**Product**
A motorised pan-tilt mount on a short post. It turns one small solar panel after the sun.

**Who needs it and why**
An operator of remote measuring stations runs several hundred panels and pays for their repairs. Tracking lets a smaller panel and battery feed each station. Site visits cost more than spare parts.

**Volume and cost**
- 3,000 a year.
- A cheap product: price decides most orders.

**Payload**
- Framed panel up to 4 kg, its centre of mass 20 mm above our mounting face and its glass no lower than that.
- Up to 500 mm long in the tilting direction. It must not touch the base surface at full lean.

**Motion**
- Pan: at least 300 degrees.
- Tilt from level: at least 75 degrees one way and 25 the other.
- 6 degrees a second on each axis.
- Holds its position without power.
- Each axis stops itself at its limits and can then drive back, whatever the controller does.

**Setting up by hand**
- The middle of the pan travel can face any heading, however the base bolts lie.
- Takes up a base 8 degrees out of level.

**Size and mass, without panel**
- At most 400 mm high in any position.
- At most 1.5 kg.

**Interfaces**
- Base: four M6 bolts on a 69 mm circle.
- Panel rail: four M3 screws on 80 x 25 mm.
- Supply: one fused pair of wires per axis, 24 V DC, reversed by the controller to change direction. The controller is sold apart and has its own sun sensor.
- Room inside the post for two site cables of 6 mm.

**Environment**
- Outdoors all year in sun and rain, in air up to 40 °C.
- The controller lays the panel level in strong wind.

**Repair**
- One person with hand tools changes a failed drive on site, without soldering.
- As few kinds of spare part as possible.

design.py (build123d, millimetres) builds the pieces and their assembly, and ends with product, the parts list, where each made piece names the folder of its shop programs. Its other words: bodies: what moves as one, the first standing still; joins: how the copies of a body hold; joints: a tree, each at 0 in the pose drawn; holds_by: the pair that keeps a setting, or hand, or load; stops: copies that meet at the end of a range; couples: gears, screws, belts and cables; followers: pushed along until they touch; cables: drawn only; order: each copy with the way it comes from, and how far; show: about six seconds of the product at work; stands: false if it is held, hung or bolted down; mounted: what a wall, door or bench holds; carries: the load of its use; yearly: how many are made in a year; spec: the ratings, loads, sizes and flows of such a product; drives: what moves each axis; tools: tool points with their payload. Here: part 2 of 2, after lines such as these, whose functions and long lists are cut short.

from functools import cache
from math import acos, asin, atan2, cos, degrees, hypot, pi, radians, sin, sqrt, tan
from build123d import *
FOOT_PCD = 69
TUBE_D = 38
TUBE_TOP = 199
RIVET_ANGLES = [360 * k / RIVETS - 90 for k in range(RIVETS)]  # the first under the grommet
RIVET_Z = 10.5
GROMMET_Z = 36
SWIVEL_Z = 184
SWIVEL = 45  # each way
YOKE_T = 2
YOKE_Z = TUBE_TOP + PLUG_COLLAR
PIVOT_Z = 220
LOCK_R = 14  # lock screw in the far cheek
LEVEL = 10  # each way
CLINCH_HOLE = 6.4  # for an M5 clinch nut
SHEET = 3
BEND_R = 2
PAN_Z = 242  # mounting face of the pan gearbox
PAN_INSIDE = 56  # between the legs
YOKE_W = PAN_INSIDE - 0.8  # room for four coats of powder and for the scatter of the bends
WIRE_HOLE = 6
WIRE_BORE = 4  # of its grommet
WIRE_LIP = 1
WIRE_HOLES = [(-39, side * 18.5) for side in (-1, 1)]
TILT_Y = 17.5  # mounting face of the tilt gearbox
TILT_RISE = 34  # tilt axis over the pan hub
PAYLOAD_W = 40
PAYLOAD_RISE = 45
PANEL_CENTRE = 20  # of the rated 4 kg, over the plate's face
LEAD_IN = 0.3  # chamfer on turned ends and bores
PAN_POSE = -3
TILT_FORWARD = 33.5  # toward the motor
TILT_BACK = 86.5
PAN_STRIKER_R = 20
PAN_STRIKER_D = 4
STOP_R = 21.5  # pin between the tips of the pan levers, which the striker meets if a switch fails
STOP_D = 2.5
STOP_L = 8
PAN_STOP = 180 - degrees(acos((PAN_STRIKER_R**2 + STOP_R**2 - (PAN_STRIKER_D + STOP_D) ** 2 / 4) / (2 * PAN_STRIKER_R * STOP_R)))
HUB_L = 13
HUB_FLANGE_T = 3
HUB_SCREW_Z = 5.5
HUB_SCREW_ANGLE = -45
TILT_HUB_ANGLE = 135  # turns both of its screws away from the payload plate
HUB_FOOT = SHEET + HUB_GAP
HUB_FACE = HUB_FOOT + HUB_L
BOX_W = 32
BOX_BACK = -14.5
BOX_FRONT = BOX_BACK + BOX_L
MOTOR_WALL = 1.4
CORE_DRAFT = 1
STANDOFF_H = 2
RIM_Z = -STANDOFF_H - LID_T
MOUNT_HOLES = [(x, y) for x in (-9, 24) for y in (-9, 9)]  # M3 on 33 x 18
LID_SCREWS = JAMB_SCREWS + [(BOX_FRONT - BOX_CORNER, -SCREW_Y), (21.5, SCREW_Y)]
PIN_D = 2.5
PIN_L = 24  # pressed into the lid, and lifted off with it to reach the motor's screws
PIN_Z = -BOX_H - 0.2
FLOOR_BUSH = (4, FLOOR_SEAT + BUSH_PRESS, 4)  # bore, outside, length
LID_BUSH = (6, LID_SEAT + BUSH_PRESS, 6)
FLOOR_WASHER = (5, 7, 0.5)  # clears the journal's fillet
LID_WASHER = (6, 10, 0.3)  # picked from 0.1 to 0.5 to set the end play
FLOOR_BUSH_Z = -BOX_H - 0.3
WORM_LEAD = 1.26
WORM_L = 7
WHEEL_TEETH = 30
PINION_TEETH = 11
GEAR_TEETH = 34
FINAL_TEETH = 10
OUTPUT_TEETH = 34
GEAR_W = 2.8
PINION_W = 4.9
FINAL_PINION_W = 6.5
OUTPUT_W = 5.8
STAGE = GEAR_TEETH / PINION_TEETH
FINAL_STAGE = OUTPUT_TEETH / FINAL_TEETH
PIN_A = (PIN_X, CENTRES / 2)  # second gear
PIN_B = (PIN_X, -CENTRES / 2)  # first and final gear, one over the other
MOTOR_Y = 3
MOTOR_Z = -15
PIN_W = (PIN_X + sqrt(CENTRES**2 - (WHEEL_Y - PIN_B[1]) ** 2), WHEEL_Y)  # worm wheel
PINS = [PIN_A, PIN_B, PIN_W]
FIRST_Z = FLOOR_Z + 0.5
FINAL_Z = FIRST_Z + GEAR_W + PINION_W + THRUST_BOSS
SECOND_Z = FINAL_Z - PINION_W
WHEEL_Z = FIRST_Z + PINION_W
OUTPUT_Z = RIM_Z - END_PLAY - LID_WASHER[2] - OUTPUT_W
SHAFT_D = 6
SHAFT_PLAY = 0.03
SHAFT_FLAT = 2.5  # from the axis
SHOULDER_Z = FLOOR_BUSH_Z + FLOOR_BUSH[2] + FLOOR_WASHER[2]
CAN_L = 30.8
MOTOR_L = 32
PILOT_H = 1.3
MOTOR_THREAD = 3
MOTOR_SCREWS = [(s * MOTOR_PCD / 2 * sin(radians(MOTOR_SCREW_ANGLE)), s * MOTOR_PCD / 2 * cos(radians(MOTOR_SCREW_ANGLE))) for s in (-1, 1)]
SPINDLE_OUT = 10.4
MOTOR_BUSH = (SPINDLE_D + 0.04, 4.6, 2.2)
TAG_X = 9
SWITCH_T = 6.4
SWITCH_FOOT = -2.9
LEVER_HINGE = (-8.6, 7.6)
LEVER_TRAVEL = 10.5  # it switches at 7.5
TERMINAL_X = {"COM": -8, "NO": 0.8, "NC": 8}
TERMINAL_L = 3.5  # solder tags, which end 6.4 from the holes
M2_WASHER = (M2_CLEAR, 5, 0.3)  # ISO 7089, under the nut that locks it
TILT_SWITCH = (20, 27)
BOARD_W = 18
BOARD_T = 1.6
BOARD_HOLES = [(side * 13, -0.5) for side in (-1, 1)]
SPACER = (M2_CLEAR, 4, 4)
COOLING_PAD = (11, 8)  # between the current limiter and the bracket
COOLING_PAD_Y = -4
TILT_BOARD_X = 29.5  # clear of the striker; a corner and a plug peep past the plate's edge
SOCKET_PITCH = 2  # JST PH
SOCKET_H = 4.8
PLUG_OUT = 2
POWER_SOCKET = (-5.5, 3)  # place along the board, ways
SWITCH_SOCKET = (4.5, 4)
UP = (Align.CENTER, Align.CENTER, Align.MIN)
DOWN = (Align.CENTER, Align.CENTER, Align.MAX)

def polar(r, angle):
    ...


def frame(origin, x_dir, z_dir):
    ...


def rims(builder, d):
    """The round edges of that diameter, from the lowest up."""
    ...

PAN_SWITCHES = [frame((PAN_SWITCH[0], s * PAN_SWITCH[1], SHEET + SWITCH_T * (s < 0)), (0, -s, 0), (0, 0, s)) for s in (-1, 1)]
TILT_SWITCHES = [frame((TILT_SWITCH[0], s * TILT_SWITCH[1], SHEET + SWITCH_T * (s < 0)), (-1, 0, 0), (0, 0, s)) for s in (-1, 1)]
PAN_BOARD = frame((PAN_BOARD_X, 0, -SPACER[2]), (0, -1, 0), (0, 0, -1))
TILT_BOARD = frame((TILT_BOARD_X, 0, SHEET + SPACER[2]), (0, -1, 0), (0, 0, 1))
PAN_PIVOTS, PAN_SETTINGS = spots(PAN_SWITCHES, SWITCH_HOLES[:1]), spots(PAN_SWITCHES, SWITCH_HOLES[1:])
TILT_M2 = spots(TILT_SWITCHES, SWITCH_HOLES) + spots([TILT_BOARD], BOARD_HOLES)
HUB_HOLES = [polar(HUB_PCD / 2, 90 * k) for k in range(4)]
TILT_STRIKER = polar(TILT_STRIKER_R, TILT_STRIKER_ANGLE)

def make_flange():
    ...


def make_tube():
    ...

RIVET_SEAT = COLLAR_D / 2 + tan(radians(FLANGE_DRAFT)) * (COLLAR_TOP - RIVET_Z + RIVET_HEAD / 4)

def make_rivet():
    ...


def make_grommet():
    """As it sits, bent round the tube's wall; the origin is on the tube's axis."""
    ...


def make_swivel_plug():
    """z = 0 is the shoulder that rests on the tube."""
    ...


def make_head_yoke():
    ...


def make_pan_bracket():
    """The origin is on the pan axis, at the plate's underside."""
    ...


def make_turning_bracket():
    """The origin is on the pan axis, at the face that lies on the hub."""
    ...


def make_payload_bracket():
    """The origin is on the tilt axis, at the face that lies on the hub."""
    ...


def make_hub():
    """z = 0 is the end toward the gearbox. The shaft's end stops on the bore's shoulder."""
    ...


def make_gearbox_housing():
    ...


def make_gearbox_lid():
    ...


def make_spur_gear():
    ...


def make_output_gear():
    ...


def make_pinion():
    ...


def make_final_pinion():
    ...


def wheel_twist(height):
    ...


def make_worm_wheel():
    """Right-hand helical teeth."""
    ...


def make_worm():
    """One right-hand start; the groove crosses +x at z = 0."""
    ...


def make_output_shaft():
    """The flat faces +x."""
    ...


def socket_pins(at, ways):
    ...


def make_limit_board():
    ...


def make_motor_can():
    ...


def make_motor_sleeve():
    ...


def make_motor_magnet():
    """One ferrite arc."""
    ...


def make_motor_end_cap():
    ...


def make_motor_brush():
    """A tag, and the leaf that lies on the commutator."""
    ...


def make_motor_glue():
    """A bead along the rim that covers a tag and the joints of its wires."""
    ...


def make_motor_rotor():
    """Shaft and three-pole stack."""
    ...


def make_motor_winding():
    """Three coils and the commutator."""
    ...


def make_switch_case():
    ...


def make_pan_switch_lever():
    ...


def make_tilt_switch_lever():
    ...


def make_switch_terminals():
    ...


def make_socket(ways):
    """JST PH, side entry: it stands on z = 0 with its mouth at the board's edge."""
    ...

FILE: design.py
def make_plug(ways):
    with BuildPart() as plug:
        with Locations((0, BOARD_W / 2 + PLUG_OUT, 0.7)):
            Box(SOCKET_PITCH * ways + 0.6, 5 + PLUG_OUT, SOCKET_H - 1.5, align=(Align.CENTER, Align.MAX, Align.MIN))
            Box(1.8, 3.9 + PLUG_OUT, SOCKET_H - 0.7, align=(Align.CENTER, Align.MAX, Align.MIN))  # key
    return plug.part


def make_ring(bore, outside, length, edge=0):
    """Bushes, washers and spacers."""
    with BuildPart() as ring:
        Cylinder(outside / 2, length, align=UP)
        Hole(bore / 2)
        if edge:
            chamfer(ring.edges().filter_by(GeomType.CIRCLE), edge)
    return ring.part


def make_wire_grommet():
    """In the pan plate's far corner hole."""
    with BuildPart() as grommet:
        with Locations((0, 0, -WIRE_LIP / 2), (0, 0, SHEET + WIRE_LIP / 2)):
            Cylinder(WIRE_HOLE / 2 + WIRE_LIP, WIRE_LIP)
        fillet(grommet.edges().filter_by(GeomType.CIRCLE), 0.4 * WIRE_LIP)
        Cylinder(WIRE_HOLE / 2, SHEET, align=UP)
        Hole(WIRE_BORE / 2)
    return grommet.part


def make_dowel_pin(d, length):
    with BuildPart() as pin:
        Cylinder(d / 2, length, align=UP)
        chamfer(rims(pin, d), LEAD_IN)
    return pin.part


def make_cooling_pad():
    """As it is squeezed under the board."""
    with BuildPart() as pad:
        Box(*COOLING_PAD, SPACER[2], align=DOWN)
    return pad.part


def make_nut():
    """ISO 4032, M2."""
    with BuildPart() as nut:
        with BuildSketch():
            RegularPolygon(2, 6, major_radius=False)
        extrude(amount=1.6)
        Hole(2 / 2)
    return nut.part


def make_clinch_nut():
    with BuildPart() as nut:
        Cylinder(8.7 / 2, 2, align=UP)
        Cylinder(CLINCH_HOLE / 2, 0.9, align=DOWN)
        Hole(5 / 2)
    return nut.part


def shank(d, length):
    with BuildPart() as rod:
        Cylinder(d / 2, length, align=DOWN)
        chamfer(rod.edges().sort_by(Axis.Z)[0], 0.12 * d)
    return rod.part


def cross_recess(across):
    with BuildPart() as recess:
        Cone(across / 8, across / 2, across / 2, align=DOWN)
        with BuildSketch(Plane.XY.offset(-across)):
            Rectangle(across, across / 4)
            Rectangle(across / 4, across)
        extrude(amount=across, mode=Mode.INTERSECT)
    return recess.part


def make_cap_screw(d, length):
    """ISO 4762."""
    head, key = {2.5: (4.5, 2), 3: (5.5, 2.5), 4: (7, 3)}[d]
    with BuildPart() as screw:
        Cylinder(head / 2, d, align=UP)
        chamfer(screw.edges().sort_by(Axis.Z)[-1], d / 10)
        with BuildSketch(Plane.XY.offset(d)):
            RegularPolygon(key / 2, 6, major_radius=False)
        extrude(amount=-0.55 * d, mode=Mode.SUBTRACT)
        add(shank(d, length))
    return screw.part


def make_set_screw():
    """ISO 4026, M4 x 5."""
    with BuildPart() as screw:
        add(shank(4, 5))
        with BuildSketch():
            RegularPolygon(1, 6, major_radius=False)
        extrude(amount=-2, mode=Mode.SUBTRACT)
    return screw.part


def make_pan_head_screw(length):
    """ISO 7045, M2."""
    with BuildPart() as screw:
        Cylinder(2, 1.6, align=UP)
        fillet(screw.edges().sort_by(Axis.Z)[-1], 0.85)
        with Locations((0, 0, 1.6)):
            add(cross_recess(2.2), mode=Mode.SUBTRACT)
        add(shank(2, length))
    return screw.part


def make_head_screw():
    """M5 x 8, hexagon of 8 with a flange and a cross recess."""
    with BuildPart() as screw:
        with BuildSketch():
            RegularPolygon(4, 6, major_radius=False)
        extrude(amount=4.6)
        Cone(3.8 + 4.6 * tan(radians(60)), 3.8, 4.6, align=UP, mode=Mode.INTERSECT)
        Cylinder(11.5 / 2, 0.8, align=UP)
        with Locations((0, 0, 0.8)):
            Cone(11.5 / 2, 4, 0.6, align=UP)
        with Locations((0, 0, 4.6)):
            add(cross_recess(5), mode=Mode.SUBTRACT)
        add(shank(5, 8))
    return screw.part


# ---- Places


def meshing(driven_teeth, driven_at, driven_angle, teeth, at):
    """The angle at which a gear at 'at' stands in mesh with one that is already placed."""
    line = degrees(atan2(at[1] - driven_at[1], at[0] - driven_at[0]))
    return line + 180 - (180 - (line - driven_angle) * driven_teeth) / teeth


FINAL_ANGLE = meshing(OUTPUT_TEETH, (0, 0), 0, FINAL_TEETH, PIN_B)
SECOND_ANGLE = meshing(GEAR_TEETH, PIN_B, FINAL_ANGLE, PINION_TEETH, PIN_A)
FIRST_ANGLE = meshing(GEAR_TEETH, PIN_A, SECOND_ANGLE, PINION_TEETH, PIN_B)
PINION_ANGLE = meshing(GEAR_TEETH, PIN_B, FIRST_ANGLE, PINION_TEETH, PIN_W)
WHEEL_ANGLE = 90 - wheel_twist(MOTOR_Z - WHEEL_Z)  # a tooth points at the worm
WORM_ANGLE = -90 - 360 * (BOX_FRONT - PIN_W[0] - SPINDLE_OUT + WORM_L) / WORM_LEAD  # and its groove at that tooth

POST = Rot(0, 0, 180)  # the motors point to -x
PAN_BOX = POST * Pos(0, 0, PAN_Z)
PAN_LINK = PAN_BOX * Pos(0, 0, HUB_FACE) * Rot(0, 0, PAN_POSE)
TILT_BOX = PAN_LINK * frame((0, TILT_Y, TILT_RISE), (1, 0, 0), (0, 1, 0))
TILT_LINK = PAN_LINK * Pos(0, TILT_Y + HUB_FACE, TILT_RISE)
BOXES = [PAN_BOX, TILT_BOX]
HUBS = [PAN_BOX * Pos(0, 0, HUB_FOOT) * Rot(0, 0, PAN_POSE), TILT_BOX * Pos(0, 0, HUB_FOOT) * Rot(0, 0, TILT_HUB_ANGLE)]
MOTORS = [box * frame((BOX_FRONT, MOTOR_Y, MOTOR_Z), (0, 0, 1), (-1, 0, 0)) for box in BOXES]
SWITCHES = [PAN_BOX * s for s in PAN_SWITCHES] + [TILT_BOX * s for s in TILT_SWITCHES]
BOARDS = [PAN_BOX * PAN_BOARD, TILT_BOX * TILT_BOARD]
CLAMPS = [(0, -1), (0, 1), (-LOCK_R, 1)]  # x and side of the head's three screws
OUTWARD = Rot(0, 90, 0)  # turns a screw's head from +z to +x
FLIP = Rot(180, 0, 0)
GEARS = [Pos(*p, z) * Rot(0, 0, angle) for p, z, angle in ((PIN_B, FIRST_Z, FIRST_ANGLE), (PIN_A, SECOND_Z, SECOND_ANGLE), (PIN_B, FINAL_Z, FINAL_ANGLE))]
PINIONS = [Pos(*PIN_W, FIRST_Z) * Rot(0, 0, PINION_ANGLE)] + [at * Pos(0, 0, GEAR_W + PINION_W) * FLIP for at in GEARS[:2]]


def motor_screw_seat(x):
    """The inner face of the motor wall, at that height over the motor's axis."""
    return MOTOR_WALL + (RIM_Z - MOTOR_Z - x) * tan(radians(CORE_DRAFT))


if __name__ == "__main__":
    rivet, clinch_nut, head_screw, hub = make_rivet(), make_clinch_nut(), make_head_screw(), make_hub()
    housing, lid, pin, shaft = make_gearbox_housing(), make_gearbox_lid(), make_dowel_pin(PIN_D, PIN_L), make_output_shaft()
    worm, wheel, pinion, final_pinion = make_worm(), make_worm_wheel(), make_pinion(), make_final_pinion()
    gear, output = make_spur_gear(), make_output_gear()
    floor_bush, lid_bush, motor_bush = make_ring(*FLOOR_BUSH, 0.1), make_ring(*LID_BUSH, 0.2), make_ring(*MOTOR_BUSH)
    floor_washer, lid_washer, spacer = make_ring(*FLOOR_WASHER), make_ring(*LID_WASHER), make_ring(*SPACER)
    can, sleeve, magnet, end_cap = make_motor_can(), make_motor_sleeve(), make_motor_magnet(), make_motor_end_cap()
    brush, glue, rotor, winding = make_motor_brush(), make_motor_glue(), make_motor_rotor(), make_motor_winding()
    case, terminals, pan_lever, tilt_lever = make_switch_case(), make_switch_terminals(), make_pan_switch_lever(), make_tilt_switch_lever()
    board, pad, set_screw, washer, nut = make_limit_board(), make_cooling_pad(), make_set_screw(), make_ring(*M2_WASHER), make_nut()
    power_socket, power_plug = make_socket(POWER_SOCKET[1]), make_plug(POWER_SOCKET[1])
    switch_socket, switch_plug = make_socket(SWITCH_SOCKET[1]), make_plug(SWITCH_SOCKET[1])
    m2x8, m2x10, m2x12, m25x4 = make_pan_head_screw(8), make_pan_head_screw(10), make_pan_head_screw(12), make_cap_screw(2.5, 4)
    m3x6, m3x8, m4x6 = make_cap_screw(3, 6), make_cap_screw(3, 8), make_cap_screw(4, 6)
    assembly = Compound(children=[
        POST * make_flange(),  # Flange-1
        POST * make_tube(),  # Tube-1
        *[POST * Rot(0, 0, angle) * Pos(RIVET_SEAT, 0, RIVET_Z) * OUTWARD * rivet for angle in RIVET_ANGLES],  # Collar rivet
        POST * Pos(0, 0, GROMMET_Z) * make_grommet(),  # Grommet-1
        POST * Pos(0, 0, TUBE_TOP) * make_swivel_plug(),  # Swivel plug-1
        POST * Pos(0, 0, YOKE_Z) * make_head_yoke(),  # Head yoke-1
        *[POST * Pos(x, side * (YOKE_W / 2 - YOKE_T), PIVOT_Z) * Rot(90 * side, 0, 0) * clinch_nut for x, side in CLAMPS],  # Clinch nut
        *[POST * Pos(x, side * (PAN_INSIDE / 2 + SHEET), PIVOT_Z) * Rot(-90 * side, 0, 0) * head_screw for x, side in CLAMPS],  # Head screw
        POST * Pos(0, -TUBE_D / 2, SWIVEL_Z) * Rot(90, 0, 0) * head_screw,  # Head screw-4
        PAN_BOX * make_pan_bracket(),  # Pan bracket-1
        PAN_BOX * Pos(*WIRE_HOLES[1]) * make_wire_grommet(),  # Wire grommet-1
        PAN_BOX * Pos(-STOP_R, 0) * make_dowel_pin(STOP_D, STOP_L),  # Stop pin-1
        PAN_LINK * make_turning_bracket(),  # Turning bracket-1
        TILT_LINK * make_payload_bracket(),  # Payload bracket-1
        PAN_LINK * Pos(PAN_STRIKER_R, 0, SHEET) * make_cap_screw(PAN_STRIKER_D, 16),  # Pan striker-1
        TILT_BOX * Pos(*TILT_STRIKER, HUB_FACE + SHEET) * make_cap_screw(3, 16),  # Tilt striker-1
        *[at * hub for at in HUBS],  # Hub
        *[at * Pos(*p, HUB_L - HUB_FLANGE_T) * FLIP * m3x6 for at in HUBS for p in HUB_HOLES],  # Hub screw
        *[at * Rot(0, 0, HUB_SCREW_ANGLE) * Pos(SHAFT_FLAT + 6, 0, HUB_SCREW_Z) * OUTWARD * m4x6 for at in HUBS],  # Shaft screw
        *[at * Rot(0, 0, HUB_SCREW_ANGLE + 90) * Pos((SHAFT_D - SHAFT_PLAY) / 2 + 5, 0, HUB_SCREW_Z) * OUTWARD * set_screw for at in HUBS],  # Set screw
        *[box * housing for box in BOXES],  # Gearbox housing
        *[box * lid for box in BOXES],  # Gearbox lid
        *[box * Pos(*p, -STANDOFF_H) * m2x8 for box in BOXES for p in LID_SCREWS],  # Lid screw
        *[box * Pos(*p, SHEET) * m3x8 for box in BOXES for p in MOUNT_HOLES],  # Gearbox screw
        *[box * Pos(*p, PIN_Z) * pin for box in BOXES for p in PINS],  # Gear pin
        *[box * Pos(0, 0, FLOOR_BUSH_Z) * floor_bush for box in BOXES],  # Floor bush
        *[box * Pos(0, 0, RIM_Z) * lid_bush for box in BOXES],  # Lid bush
        *[box * Pos(0, 0, SHOULDER_Z - FLOOR_WASHER[2]) * floor_washer for box in BOXES],  # Floor washer
        *[box * Pos(0, 0, OUTPUT_Z + OUTPUT_W) * lid_washer for box in BOXES],  # Lid washer
        *[at * Pos(0, 0, -HUB_FOOT) * Rot(0, 0, HUB_SCREW_ANGLE) * shaft for at in HUBS],  # Output shaft
        *[box * Pos(0, 0, OUTPUT_Z) * output for box in BOXES],  # Output gear
        *[box * at * gear for box in BOXES for at in GEARS],  # Spur gear
        *[box * GEARS[2] * Pos(0, 0, GEAR_W + FINAL_PINION_W) * FLIP * final_pinion for box in BOXES],  # Final pinion
        *[box * at * pinion for box in BOXES for at in PINIONS],  # Pinion
        *[box * Pos(*PIN_W, WHEEL_Z) * Rot(0, 0, WHEEL_ANGLE) * wheel for box in BOXES],  # Worm wheel
        *[at * Pos(0, 0, SPINDLE_OUT - WORM_L) * Rot(0, 0, WORM_ANGLE) * worm for at in MOTORS],  # Worm
        *[at * Pos(x, y, motor_screw_seat(x)) * m25x4 for at in MOTORS for x, y in MOTOR_SCREWS],  # Motor screw
        *[at * can for at in MOTORS],  # Motor can
        *[at * sleeve for at in MOTORS],  # Motor sleeve
        *[at * end_cap for at in MOTORS],  # Motor end cap
        *[at * Rot(0, 0, 20 + turn) * magnet for at in MOTORS for turn in (0, 180)],  # Motor magnet
        *[at * Pos(0, 0, z) * motor_bush for at in MOTORS for z in (PILOT_H - MOTOR_BUSH[2], 0.4 - CAN_L - MOTOR_BUSH[2])],  # Motor bush
        *[at * Rot(0, 0, turn) * brush for at in MOTORS for turn in (0, 180)],  # Motor brush
        *[at * Rot(0, 0, turn) * glue for at in MOTORS for turn in (0, 180)],  # Motor tag glue
        *[at * rotor for at in MOTORS],  # Motor rotor
        *[at * winding for at in MOTORS],  # Motor winding
        *[at * case for at in SWITCHES[:2]],  # Pan limit switch
        *[at * pan_lever for at in SWITCHES[:2]],  # Pan switch lever
        *[at * terminals for at in SWITCHES[:2]],  # Pan switch terminals
        *[at * case for at in SWITCHES[2:]],  # Tilt limit switch
        *[at * tilt_lever for at in SWITCHES[2:]],  # Tilt switch lever
        *[at * terminals for at in SWITCHES[2:]],  # Tilt switch terminals
        *[box * Pos(*p, SHEET + SWITCH_T) * m2x10 for box, holes in zip(BOXES, (PAN_PIVOTS, TILT_M2[:4])) for p in holes],  # Switch screw
        *[PAN_BOX * Pos(*p, SHEET + SWITCH_T) * m2x12 for p in PAN_SETTINGS],  # Setting screw
        *[PAN_BOX * Pos(*p) * FLIP * washer for p in PAN_SETTINGS],  # Setting washer
        *[PAN_BOX * Pos(*p, -M2_WASHER[2]) * FLIP * nut for p in PAN_SETTINGS],  # Setting nut
        *[at * board for at in BOARDS],  # Limit board
        *[at * Pos(0, COOLING_PAD_Y) * pad for at in BOARDS],  # Cooling pad
        *[at * Pos(*p, -SPACER[2]) * spacer for at in BOARDS for p in BOARD_HOLES],  # Board spacer
        *[at * Pos(*p, BOARD_T) * m2x8 for at in BOARDS for p in BOARD_HOLES],  # Board screw
        *[at * Pos(POWER_SOCKET[0], 0, BOARD_T) * power_socket for at in BOARDS],  # Power socket
        *[at * Pos(POWER_SOCKET[0], 0, BOARD_T) * power_plug for at in BOARDS],  # Power plug
        *[at * Pos(SWITCH_SOCKET[0], 0, BOARD_T) * switch_socket for at in BOARDS],  # Switch socket
        *[at * Pos(SWITCH_SOCKET[0], 0, BOARD_T) * switch_plug for at in BOARDS],  # Switch plug
    ])


# ---- Product


def point(place, *p):
    return [round(v, 3) for v in (place * Pos(*p)).position]


def way(place, *d):
    return [round(v, 5) for v in (place * Pos(*d)).position - place.position]


def copies(name, *numbers):
    return [f"{name}-{n}" for n in numbers]


def share(axis, *names, each=1):
    """The copies that belong to the pan (0) or the tilt (1) drive."""
    return [f"{name}-{axis * each + k + 1}" for name in names for k in range(each)]


AXES = ["pan", "tilt"]
CARRIERS = ["pan base", "pan link"]
BRACKETS = ["Pan bracket-1", "Turning bracket-1", "Payload bracket-1"]
STRIKERS = ["Pan striker-1", "Tilt striker-1"]
SWITCH_SCREWS = [copies("Switch screw", 1, 2) + copies("Setting screw", 1, 2), copies("Switch screw", 3, 4, 5, 6)]
SETTING_WASHERS, SETTING_NUTS = copies("Setting washer", 1, 2), copies("Setting nut", 1, 2)


def motor_fixed(a):
    return share(a, "Motor can", "Motor sleeve", "Motor end cap") + share(a, "Motor magnet", "Motor bush", "Motor brush", "Motor tag glue", each=2)


def switch_parts(a, k):
    return [f"{AXES[a].title()} {part}-{k + 1}" for part in ("limit switch", "switch terminals", "switch lever")]


def carried(a):
    """All that is fast to the bracket that carries this drive."""
    return (motor_fixed(a) + share(a, "Gearbox housing", "Gearbox lid", "Floor bush", "Lid bush", "Floor washer", "Limit board", "Cooling pad", "Power socket", "Power plug", "Switch socket", "Switch plug")
            + share(a, "Lid screw", "Gearbox screw", each=4) + SWITCH_SCREWS[a] + share(a, "Gear pin", each=3) + share(a, "Motor screw", "Board spacer", "Board screw", each=2)
            + switch_parts(a, 0)[:2] + switch_parts(a, 1)[:2])


def turned(a):
    """All that turns with this drive's output shaft."""
    return [BRACKETS[a + 1], STRIKERS[a]] + share(a, "Output shaft", "Output gear", "Lid washer", "Hub", "Shaft screw", "Set screw") + share(a, "Hub screw", each=4)


def train(a):
    """From the output back to the motor: body, its copies (the driving one first), its axis, and its turns to one of the gear before it."""
    (on_wheel, first, second), gears = share(a, "Pinion", each=3), share(a, "Spur gear", each=3)
    return [(f"{AXES[a]} final gear", share(a, "Final pinion") + [gears[2]], BOXES[a] * Pos(*PIN_B, FINAL_Z), -FINAL_STAGE),
            (f"{AXES[a]} second gear", [second, gears[1]], BOXES[a] * Pos(*PIN_A, SECOND_Z), -STAGE),
            (f"{AXES[a]} first gear", [first, gears[0]], BOXES[a] * Pos(*PIN_B, FIRST_Z), -STAGE),
            (f"{AXES[a]} worm wheel", [on_wheel] + share(a, "Worm wheel"), BOXES[a] * Pos(*PIN_W, FIRST_Z), -STAGE),
            (f"{AXES[a]} rotor", share(a, "Worm", "Motor rotor", "Motor winding"), MOTORS[a], -WHEEL_TEETH)]


def couples(a):
    stages = train(a)
    before = [(AXES[a], share(a, "Output gear"))] + [stage[:2] for stage in stages]
    return [{"follows": body, "drive": joint, "ratio": ratio, "between": [parts[0], driven[-1]]} for (body, parts, _, ratio), (joint, driven) in zip(stages, before)]


def lever(a, k):
    return f"{AXES[a]} lever {k + 1}"


def put(names, place=Location(), direction=(0, 0, 1), travel=20):
    return {"put": [names] if isinstance(names, str) else names, "from": way(place, *direction), "travel": travel}


def gearmotor_steps(a):
    box, axis = BOXES[a], AXES[a]
    return [
        {"group": f"{axis} motor", "steps": [{"put": motor_fixed(a) + share(a, "Motor rotor", "Motor winding")}, put(share(a, "Worm"), MOTORS[a], travel=10)]},
        *[{"group": body, "steps": [{"put": [pinion]}, put(gear, box, (0, 0, 1 if "wheel" in body else -1), 5)]} for body, (pinion, gear), *_ in train(a)[:4]],
        {"group": f"{axis} shaft", "steps": [{"put": share(a, "Output shaft")}, put(share(a, "Output gear"), box, travel=30), put(share(a, "Lid washer"), box, travel=25)]},
        {"group": f"{axis} lid", "steps": [{"put": share(a, "Gearbox lid")}, put(share(a, "Lid bush"), box, (0, 0, -1), 25)]},
        {"group": f"{axis} gearmotor", "steps": [
            {"put": share(a, "Gearbox housing")},
            put(f"@{axis} motor", box, (1, 0, 0), 15),  # on a ring of sealant
            {"put": share(a, "Motor screw", each=2), "path": [way(box, -4.5, 0, 0), way(box, 0, 0, 20)]},
            put(share(a, "Floor bush"), box, travel=22),
            put(share(a, "Gear pin", each=3), box, travel=22),
            put(share(a, "Floor washer"), box),
            put(f"@{axis} first gear", box),
            {**put(f"@{axis} worm wheel", box), "lead": round(360 / wheel_twist(1), 1), "at": point(box, *PIN_W, 0)},
            put(f"@{axis} second gear", box),
            put(f"@{axis} final gear", box),
            put(f"@{axis} shaft", box, travel=22),
            put(f"@{axis} lid", box, travel=38),  # pressed onto the pins, once the gears are packed with waterproof grease and rim and rebate have their silicone sealant
            put(share(a, "Lid screw", each=4), box, travel=10)]},
        {"group": f"{axis} board", "steps": [
            {"put": share(a, "Limit board")},
            put(share(a, "Power socket", "Power plug"), BOARDS[a], travel=5),
            put(share(a, "Switch socket", "Switch plug"), BOARDS[a], travel=5)]}]


def mounting_steps(a):
    box, axis = BOXES[a], AXES[a]
    return [put(f"@{axis} gearmotor", box, (0, 0, -1), 60), put(share(a, "Gearbox screw", each=4), box, travel=10),
            put(switch_parts(a, 0), box, travel=10), put(switch_parts(a, 1), box, travel=10), put(SWITCH_SCREWS[a], box, travel=14),
            *[put(names, box, (0, 0, -1), 5) for names in (SETTING_WASHERS, SETTING_NUTS) if axis == "pan"],
            put(share(a, "Board spacer", each=2) + share(a, "Cooling pad"), BOARDS[a], travel=10), put(f"@{axis} board", BOARDS[a], travel=45), put(share(a, "Board screw", each=2), BOARDS[a], travel=45)]


def hub_steps(a):
    return [{"put": [BRACKETS[a + 1]]}, put(share(a, "Hub"), HUBS[a], (0, 0, -1)), put(share(a, "Hub screw", each=4), HUBS[a], (0, 0, -1)), put(STRIKERS[a], HUBS[a])]


def locking_steps(a):
    """Both screws go in with thread lock, as do the hub's, the motor's and the strikers."""
    return [put(share(a, name), HUBS[a], (*polar(1, HUB_SCREW_ANGLE + turn), 0), 7) for name, turn in (("Shaft screw", 0), ("Set screw", 90))]


def cable(body, d, finish, through):
    return {"d": d, "finish": finish, "through": [[body, [round(v, 2) for v in p], [round(v, 3) for v in w]] for p, w in through]}


def motor_ends(a):
    """Where the power plug's wires meet the motor: the plus tag, the glue beside it that holds the red lead, and the minus tag."""
    return [(TAG_REACH, MOTOR_Y, MOTOR_Z + TAG_X), (TAG_REACH - 0.5, MOTOR_Y + (2 * a - 1) * GLUE_HOLD, MOTOR_Z + TAG_X - 0.5), (TAG_REACH, MOTOR_Y, MOTOR_Z - TAG_X)]


def bent(a, radius, corners):
    """Straight from corner to corner in the frame of its gearbox, and bent at that radius."""
    corners = [Vector(point(BOXES[a], *p)) for p in corners]
    ways = [(q - p).normalized() for p, q in zip(corners, corners[1:])]
    through = [(corners[0], ways[0])]
    for corner, before, after in zip(corners[1:], ways, ways[1:]):
        back = radius * tan(radians(before.get_angle(after) / 2))
        through += [(corner - before * back, before), (corner + after * back, after)]
    return through + [(corners[-1], ways[-1])]


def wire(a, *corners):
    return cable(CARRIERS[a], WIRE_D, "black plastic", bent(a, WIRE_BEND, corners))


def flying_lead(a, colour, points):
    """The lead and its tinned tip. Black starts at the minus tag, red at the power plug. At each free point it runs from the one before toward the one after."""
    points, tag = [Vector(point(POST, *p)) for p in points], Vector(point(BOXES[a], *motor_ends(a)[2]))
    fixed = bent(a, LEAD_BEND, power_run(a, 1)) if colour == "red" else [(tag, (points[0] - tag).normalized())]
    ways = [(q - p).normalized() for p, q in zip([fixed[-1][0]] + points[:-1], points[1:] + points[-1:])]
    return [cable(CARRIERS[a], LEAD_D, f"{colour} plastic", fixed + list(zip(points, ways))),
            cable(CARRIERS[a], CORE_D, "tin", [(points[-1] + ways[-1] * out, ways[-1]) for out in (0, STRIP_L)])]


# The flying leads, from the motor to their ends
LEAD_D = 1.5  # AWG 24
LEAD_BEND = 4.6
CORE_D = 0.7
STRIP_L = 3
LEADS = [
    (0, "black", [(66, 3, 210), (62, 3, 201), (58, 2, 189), (56, 1, 180), (57, 0, 171), (61, 0, 164), (69, 1, 164), (73, 5, 171), (73, 4, 180), (69, 4, 189),
                  (62, 5, 192), (56, 6, 186), (52, 5, 177), (55, 4, 169), (64, 2, 168), (76, 1, 169), (94, 2, 173), (105, 3, 180), (113, 3, 186)]),
    (0, "red", [(67, -9, 234), (67, -11, 227), (62, -9, 218), (55, -6, 208), (54, -3, 195), (54, 3, 181), (57, 3, 173), (63, -2, 168), (70, -2, 170), (73, 4, 177),
                (73, 6, 185), (69, 2, 192), (63, 1, 192), (58, 0, 186), (58, -2, 178), (62, -2, 171), (70, -1, 170), (81, 0, 172), (95, 0, 175)]),
    (1, "black", [(68, -5, 285), (67, -2, 277), (66, 0, 268), (66, 1, 258), (71, 2, 250), (79, 3, 245), (88, 4, 245), (96, 4, 253), (100, 4, 264), (94, 4, 275),
                  (85, 3, 282), (77, -4, 285), (69, -8, 280), (63, -6, 271), (65, -3, 262), (74, -1, 253), (85, 0, 244), (91, 0, 236), (92, 0, 230), (89, 0, 225)]),
    (1, "red", [(66, 1, 283), (64, 0, 274), (64, -1, 266), (67, -2, 258), (74, 0, 250), (82, 3, 244), (92, 2, 245), (101, 2, 252), (104, 2, 264), (99, 2, 275),
                (89, 1, 282), (78, -2, 283), (69, -6, 278), (65, -4, 270), (68, -6, 261), (72, -4, 252), (81, -2, 246), (86, 3, 241), (93, 3, 237)])]
WIRE_D = 1.1  # AWG 26
WIRE_BEND = 3.6
WIRE_STEP = WIRE_D + 0.1
TAG_REACH = BOX_FRONT + MOTOR_L + 2.5
GLUE_HOLD = 4  # the red lead passes the plus tag here, uncut
SWITCH_ENDS = [(0, "COM"), (0, "NC"), (1, "NC"), (1, "COM")]  # by the switch plug's pins


def plug_exit(board, socket, k, out):
    """A wire's start at a plug and its first corner, so far out."""
    x = socket_pins(*socket)[k][0]
    return [point(board, x, BOARD_W / 2 + PLUG_OUT + y, BOARD_T + SOCKET_H / 2) for y in (0, out)]


def terminal(switch, name, beside=0, out=0, rise=0):
    """A point by the tip of a switch's tag."""
    x, y, z = point(switch, TERMINAL_X[name] + beside, SWITCH_FOOT - TERMINAL_L - out, SWITCH_T / 2)
    return x, y, z + rise


def power_run(a, k):
    """Corners from a pin of the power plug to the motor: for pan between the gearbox and the far cheek, for tilt along the motor's hidden side."""
    start, turn = plug_exit((PAN_BOARD, TILT_BOARD)[a], POWER_SOCKET, k, LEAD_BEND + 0.5)
    end = motor_ends(a)[k]
    if AXES[a] == "pan":
        y, z = BOX_W / 2 + 1 + k * LEAD_D, MOTOR_Z - 3
        return [start, turn, (*turn[:2], z), (BOX_BACK - 4, y, z), (BOX_FRONT, y, z), (end[0] + 0.5 * k, BOX_W / 2 + 1.5, MOTOR_Z + 3 - 3 * k), end]
    behind_motor = [(end[0] + k / 2, turn[1] + 0.8 * k, 0.5)] if k < 2 else [(end[0] + 2.5, turn[1] + 1.6, z) for z in (0.5, MOTOR_Z - 3)]
    return [start, turn, (turn[0] + 4, turn[1], 0.5), *behind_motor, end]


def pan_harness():
    """The switches' wires rise through the plate's far corner hole."""
    wires = []
    for k, (switch, name) in enumerate(SWITCH_ENDS):
        start, turn = plug_exit(PAN_BOARD, SWITCH_SOCKET, k, 4 + (3 - k) * WIRE_STEP)
        x, y, _ = point(Pos(*WIRE_HOLES[1]), *polar(0.7 * WIRE_STEP, 135 + 90 * k), 0)
        if k < 3:
            over, end = 10 - k * WIRE_STEP, terminal(PAN_SWITCHES[switch], name, out=WIRE_D / 2, rise=(1 - k) * WIRE_STEP)
        else:
            over, end = SHEET, terminal(PAN_SWITCHES[switch], name, beside=-0.8, out=-0.3)
        wires.append(wire(0, start, turn, (x, y, start[2] + 2 * WIRE_STEP * (name == "NC")), (x, y, over), end))
    return wires


def tilt_harness():
    """The switches' wires turn back under the board and lie on the plate, inside the payload plate's swing."""
    wires, flat, lean = [], SHEET + WIRE_STEP / 2, 6  # the turns lean toward the motor
    for k, (switch, name) in enumerate(SWITCH_ENDS):
        side, place = 2 * switch - 1, TILT_SWITCHES[switch]
        start, turn = plug_exit(TILT_BOARD, SWITCH_SOCKET, k, WIRE_BEND + 0.1)
        lane = TILT_BOARD_X + BOARD_HOLES[0][1] + SPACER[1] / 2 + WIRE_STEP * (1.5 if name == "COM" else 0.5)  # past the board's spacer
        x, y, _ = eye = terminal(place, name, beside=-0.8, out=-1.5)
        under_tags = [] if name == "COM" else [(lane - 3, y, flat), (x + 4, y, flat)]
        wires.append(wire(1, start, turn, (turn[0], turn[1] + lean, flat), (lane, turn[1] + lean, flat), (lane, side * (TILT_SWITCH[1] + 1.5), flat), *under_tags, eye))
    return wires

MOTOR = "brushed DC motor, 370 size, 24 V 2.4 W, 3000 rpm clockwise at 2.5 mN m, 3.5 mN m continuous, 0.3 A stalled, suppressed by a varistor ring, knurled shaft, closed end cap, bonded rubber sleeve, with leads"
PAN_SWITCH_NAME = "sealed subminiature microswitch IP67 with lever 17 mm, 20 x 10, 3 A, solder"
TILT_SWITCH_NAME = "sealed subminiature microswitch IP67 with lever 23 mm, bent tip, 20 x 10, 3 A, solder"
POST_WHITE, BRACKET_WHITE = "#f1f2f6 paint", "#f1efe9 paint"


def made(folder, material, finish, threads=()):
    return {"folder": folder, "material": material, "finish": finish, **({"threads": list(threads)} if threads else {})}


def bought(name, material, finish, grams, **more):
    return {"bought": name, "material": material, "finish": finish, "grams": grams, **more}


product = {
    "name": "Dual-axis pan-tilt gimbal for solar tracking",
    "yearly": 3000,
    "pieces": {
        "Flange": made("flange", "aluminium A380", POST_WHITE),
        "Tube": made("tube", "aluminium 6063-T6", POST_WHITE),
        "Swivel plug": made("swivel_plug", "mild steel S235", POST_WHITE),
        "Head yoke": made("head_yoke", "steel DC01", POST_WHITE),
        "Pan bracket": made("pan_bracket", "steel DC01", BRACKET_WHITE),
        "Turning bracket": made("turning_bracket", "steel DC01", BRACKET_WHITE),
        "Payload bracket": made("payload_bracket", "steel DC01", BRACKET_WHITE),
        "Hub": made("hub", "free-cutting steel 11SMnPb30", "nickel"),
        "Gearbox housing": made("gearbox_housing", "zinc", "zinc"),
        "Gearbox lid": made("gearbox_lid", "zinc", "zinc"),
        "Worm": made("worm", "free-cutting steel 11SMnPb30", "steel"),
        "Worm wheel": made("worm_wheel", "brass C360", "brass"),
        "Pinion": made("pinion", "case-hardening steel 16MnCr5", "steel"),
        "Final pinion": made("final_pinion", "case-hardening steel 16MnCr5", "steel"),
        "Spur gear": made("spur_gear", "sintered steel", "steel"),
        "Output gear": made("output_gear", "sintered steel", "steel"),
        "Output shaft": made("output_shaft", "stainless steel 420", "stainless steel"),
        "Limit board": made("limit_board", "FR4", "black plastic"),
        "Collar rivet": bought("blind rivet 3 x 8, dome, aluminium, closed end, grip 3.5 to 5", "aluminium AlMg3.5", POST_WHITE, 0.2, set=True),
        "Grommet": bought("rubber grommet for an 18 mm hole, 18 x 13, 2 mm panel", "rubber EPDM", "#1c2622 rubber", 1.9, flexible=True),
        "Wire grommet": bought("rubber grommet for a 6 mm hole, 6 x 4, 3 mm panel", "rubber EPDM", "black rubber", 0.17, flexible=True),
        "Clinch nut": {"bought": "CLINCH M5"},
        "Head screw": bought("hex flange screw M5 x 8, cross recess, stainless A2", "stainless steel 304", "stainless steel", 3.3,
                             threads=[{"male": True, "d": 5, "pitch": 0.8, "from": [0, 0, 0], "to": [0, 0, -8]}]),
        "Pan striker": {"bought": "ISO4762 M4x16", "finish": "blackened steel"},  # class 12.9
        "Tilt striker": {"bought": "ISO4762 M3x16", "finish": "blackened steel"},
        "Shaft screw": {"bought": "ISO4762 M4x6", "finish": "blackened steel"},
        "Set screw": {"bought": "ISO4026 M4x5", "finish": "stainless steel"},
        "Hub screw": {"bought": "ISO4762 M3x6", "finish": "stainless steel"},
        "Gearbox screw": {"bought": "ISO4762 M3x8", "finish": "stainless steel"},
        "Motor screw": {"bought": "ISO4762 M2.5x4"},
        "Lid screw": {"bought": "ISO7045 M2x8", "finish": "stainless steel"},
        "Board screw": {"bought": "ISO7045 M2x8", "finish": "stainless steel"},
        "Switch screw": {"bought": "ISO7045 M2x10", "finish": "stainless steel"},
        "Setting screw": {"bought": "ISO7045 M2x12", "finish": "stainless steel"},
        "Setting washer": {"bought": "ISO7089 M2", "finish": "stainless steel"},
        "Setting nut": {"bought": "ISO4032 M2", "finish": "stainless steel"},
        "Stop pin": bought("hardened dowel pin 2.5 m6 x 8, stainless C1, black, ISO 8734", "stainless steel 420, 50 HRC", "blackened steel", 0.3),
        "Gear pin": bought("hardened dowel pin 2.5 m6 x 24, steel, ISO 8734", "hardened steel, 60 HRC", "ground steel", 0.92),
        "Floor bush": bought("sintered bronze bush 4 x 6 x 4", "sintered bronze SINT-A50, oil-soaked", "bronze, brass-coloured", 0.42),
        "Lid bush": bought("sintered bronze bush 6 x 10 x 6", "sintered bronze SINT-A50, oil-soaked", "bronze, brass-coloured", 2),
        "Floor washer": bought("shim ring 5 x 7 x 0.5, steel", "steel strip, cold rolled", "steel", 0.07),
        "Lid washer": bought("shim ring 6 x 10 x 0.3, steel", "steel strip, cold rolled", "steel", 0.12),
        "Board spacer": bought("round spacer M2 x 4, bore 2.2, outside 4, nylon", "pa6", "black plastic", 0.04),
        "Cooling pad": bought("thermal pad 11 x 8, self-adhesive soft silicone gap filler for a 4 mm gap, 5 W/m K", "silicone rubber", "grey rubber", 1, flexible=True),
        "Motor can": bought(MOTOR, "steel", "zinc steel", 18, threads=[{"male": False, "d": 2.5, "pitch": 0.45, "from": [x, y, 0], "to": [x, y, -MOTOR_THREAD]} for x, y in MOTOR_SCREWS]),
        "Motor sleeve": bought(MOTOR, "rubber CR", "#2b282a rubber", 2.7),
        "Motor end cap": bought(MOTOR, "PA6-GF30", "#3a393c plastic", 1.1),
        "Motor magnet": bought(MOTOR, "ferrite", "dark grey", 6),
        "Motor bush": bought(MOTOR, "sintered bronze", "bronze", 0.2),
        "Motor brush": bought(MOTOR, "phosphor bronze", "brass", 0.1),
        "Motor tag glue": bought(MOTOR, "rubber CR", "#b98f3e plastic", 0.15),
        "Motor rotor": bought(MOTOR, "electrical steel", "steel", 12),
        "Motor winding": bought(MOTOR, "copper", "copper", 7),
        "Pan limit switch": bought(PAN_SWITCH_NAME, "pbt", "black plastic", 1.3),
        "Pan switch lever": bought(PAN_SWITCH_NAME, "stainless steel 301", "stainless steel", 0.15),
        "Pan switch terminals": bought(PAN_SWITCH_NAME, "brass", "silver-plated", 0.14),
        "Tilt limit switch": bought(TILT_SWITCH_NAME, "pbt", "black plastic", 1.3),
        "Tilt switch lever": bought(TILT_SWITCH_NAME, "stainless steel 301", "stainless steel", 0.2),
        "Tilt switch terminals": bought(TILT_SWITCH_NAME, "brass", "silver-plated", 0.14),
        "Power socket": bought("JST PH connector, 3 ways, side entry, 2 A", "pa6", "white plastic", 0.2),
        "Power plug": bought("JST PH connector, 3 ways, side entry, 2 A", "pa6", "white plastic", 0.15),
        "Switch socket": bought("JST PH connector, 4 ways, side entry, 2 A", "pa6", "white plastic", 0.25),
        "Switch plug": bought("JST PH connector, 4 ways, side entry, 2 A", "pa6", "white plastic", 0.2),
    },
    "bodies": {
        "post": ["Flange-1", "Tube-1"],
        "head": ["Swivel plug-1", "Head yoke-1"] + copies("Clinch nut", 1, 2, 3) + copies("Head screw", 1, 2, 3, 4),
        "pan base": [BRACKETS[0], "Wire grommet-1", "Stop pin-1"] + SETTING_WASHERS + SETTING_NUTS + carried(0),
        "pan link": turned(0) + carried(1),
        "tilt link": turned(1),
        **{body: parts for a in (0, 1) for body, parts, *_ in train(a)},
        **{lever(a, k): switch_parts(a, k)[2:] for a in (0, 1) for k in (0, 1)},
    },
    "joins": [
        ["Grommet-1", "Tube-1", "snap"],
        ["Wire grommet-1", BRACKETS[0], "snap"],
        ["Stop pin-1", BRACKETS[0], "press"],
        *[[*share(a, "Cooling pad"), BRACKETS[a], "glue"] for a in (0, 1)],  # by its own adhesive face
        ["Swivel plug-1", "Head yoke-1", "weld"],  # MIG fillet round the collar; the bead is left off
        *[[nut, "Head yoke-1", "press"] for nut in copies("Clinch nut", 1, 2, 3)],
        *[[*share(a, *pair), "press"] for a in (0, 1) for pair in (("Floor bush", "Gearbox housing"), ("Lid bush", "Gearbox lid"), ("Output gear", "Output shaft"), ("Worm", "Motor rotor"))],
        *[[*parts, "press"] for a in (0, 1) for _, parts, *_ in train(a)[:4]],
        *[[pin, *share(a, "Gearbox lid"), "press"] for a in (0, 1) for pin in share(a, "Gear pin", each=3)],
        *[[*share(a, socket, "Limit board"), "solder"] for a in (0, 1) for socket in ("Power socket", "Switch socket")],
    ],
    "joints": [
        {"name": "swivel", "type": "hinge", "on": "post", "moves": "head", "at": [0, 0, SWIVEL_Z], "axis": [0, 0, 1], "range": [-SWIVEL, SWIVEL], "holds_by": ["Head screw-4", "Tube-1"]},
        {"name": "level", "type": "hinge", "on": "head", "moves": "pan base", "at": [0, 0, PIVOT_Z], "axis": [0, 1, 0], "range": [-LEVEL, LEVEL], "holds_by": ["Head screw-3", BRACKETS[0]]},
        {"name": "pan", "type": "hinge", "on": "pan base", "moves": "pan link", "at": [0, 0, PAN_Z], "axis": [0, 0, 1], "range": [-PAN_STOP - PAN_POSE, PAN_STOP - PAN_POSE]},
        {"name": "tilt", "type": "hinge", "on": "pan link", "moves": "tilt link", "at": point(TILT_BOX, 0, 0, 0), "axis": way(TILT_BOX, 0, 0, 1), "range": [-TILT_BACK, TILT_FORWARD]},
        *[{"name": body, "type": "hinge", "on": CARRIERS[a], "moves": body, "at": point(at, 0, 0, 0), "axis": way(at, 0, 0, 1)} for a in (0, 1) for body, _, at, *_ in train(a)],
        *[{"name": lever(a, k), "type": "hinge", "on": CARRIERS[a], "moves": lever(a, k), "at": point(SWITCHES[2 * a + k], *LEVER_HINGE, SWITCH_T / 2),
           "axis": way(SWITCHES[2 * a + k], 0, 0, -1), "range": [0, LEVER_TRAVEL]} for a in (0, 1) for k in (0, 1)],
    ],
    "stops": [{"joint": "swivel", "at": side * SWIVEL, "between": ["Head screw-4", "Tube-1"]} for side in (-1, 1)]
    + [{"joint": "level", "at": side * LEVEL, "between": ["Head screw-3", BRACKETS[0]]} for side in (-1, 1)]
    + [{"joint": "pan", "at": side * PAN_STOP - PAN_POSE, "between": [STRIKERS[0], "Stop pin-1"]} for side in (-1, 1)],
    "couples": couples(0) + couples(1),
    "followers": [{"joint": lever(a, k), "between": [switch_parts(a, k)[2], STRIKERS[a]], "toward": -1} for a in (0, 1) for k in (0, 1)],
    "drives": [{"joint": AXES[a], "by": share(a, "Motor can", "Motor rotor"), "rated": 2.8, "peak": 3.4, "speed": 6, "brake": False} for a in (0, 1)],
    # The panel is framed, and bolts on by a cross rail, so that the pan motor passes through the frame's hollow: the glass lies 18 or more
    # off the plate's face. Heads or nuts stand 4 at most under the plate. In a gale it is laid level.
    "tools": [{"on": BRACKETS[2], "at": point(TILT_LINK, 0, -BEND_R - PAYLOAD_W / 2, PAYLOAD_RISE + SHEET + PANEL_CENTRE), "payload_kg": 4}],
    "carries": [{"on": [BRACKETS[2]], "newtons": 40}],
    # Electrics. There are two like rails, pan and tilt: 24 V DC of either polarity, 0.09 A at the rated torque, each from a fused
    # reversing output (relay pair or H-bridge) of the tracker controller, which is sold apart and whose off switch cuts both.
    # Motors: the black flying lead ends on the minus tag. The red one is held by the glue and runs on, uncut, to pin 2 of the power plug;
    # pin 1 leads from the limit board to the plus tag, and pin 3 ties the board's suppressor to the minus tag.
    # Limit board: a bridge of four 1 A diodes lies in series with the motor, with a 0.137 A current limiter across its middle. That breaks the worm
    # away from rest with the peak torque. Running into a jam, the drive stalls at about 5 N m, which gears, press fits and stop pin bear;
    # the limiter then sheds 1.5 W into the bracket and has its own thermal cut-out.
    # Limit switches: COM and NC of each reach the switch plug (AWG 26, JST PH, 2 A) and lie in one arm of the bridge, so that an open switch
    # stops only the way toward it. Plus on the red lead turns the motor clockwise, seen from its shaft, and the striker toward switch 2.
    # A pan switch is swung until it opens at 169 degrees, 3 before the stop pin. A tilt switch opens 3.5 degrees before the plate would touch, and scatters by 2.3.
    # The worms hold; no brake, encoder or fan.
    "cables": [part for lead in LEADS for part in flying_lead(*lead)] + [wire(a, *power_run(a, k)) for a in (0, 1) for k in (0, 2)] + pan_harness() + tilt_harness(),
    "order": [
        {"put": ["Flange-1"]},
        put("Tube-1"),
        *[put(f"Collar rivet-{k + 1}", POST, (*polar(1, angle), 0), 10) for k, angle in enumerate(RIVET_ANGLES)],
        put("Grommet-1", POST, (0, -1, 0), 12),
        {"group": "head", "steps": [{"put": ["Head yoke-1"]}, put("Swivel plug-1", direction=(0, 0, -1), travel=10),
                                    put("Clinch nut-1", POST, (0, 1, 0), 5), put(copies("Clinch nut", 2, 3), POST, (0, -1, 0), 5)]},
        put("@head", travel=35),
        put("Head screw-4", POST, (0, -1, 0), 10),
        *gearmotor_steps(0),
        *gearmotor_steps(1),
        {"group": "pan base", "steps": [{"put": [BRACKETS[0]]}, put("Stop pin-1", travel=8), put("Wire grommet-1", travel=8), *mounting_steps(0)]},
        put("@pan base", travel=40),
        put("Head screw-1", POST, (0, -1, 0), 10),
        put(copies("Head screw", 2, 3), POST, (0, 1, 0), 10),
        {"group": "tilt link", "steps": hub_steps(1)},
        {"group": "pan link", "steps": [*hub_steps(0), *mounting_steps(1), put("@tilt link", TILT_BOX, travel=70), *locking_steps(1)]},
        put("@pan link"),
        *locking_steps(0),
    ],
    "show": [{"move": {"pan": -100, "tilt": -75}, "seconds": 1.5}, {"move": {"pan": 0, "tilt": -25}, "seconds": 1.5},
             {"move": {"pan": 100, "tilt": -75}, "seconds": 1.5}, {"move": {"pan": 0, "tilt": 25}, "seconds": 1.5}, {"move": {"tilt": 0}, "seconds": 0.5}],
    "stands": False,
    "mounted": ["Flange-1"],
    "spec": {"grams": 1200, "volts": 24, "use": "outdoor", "mates": [["Flange-1", f"PCD {FOOT_PCD}"]]},
}
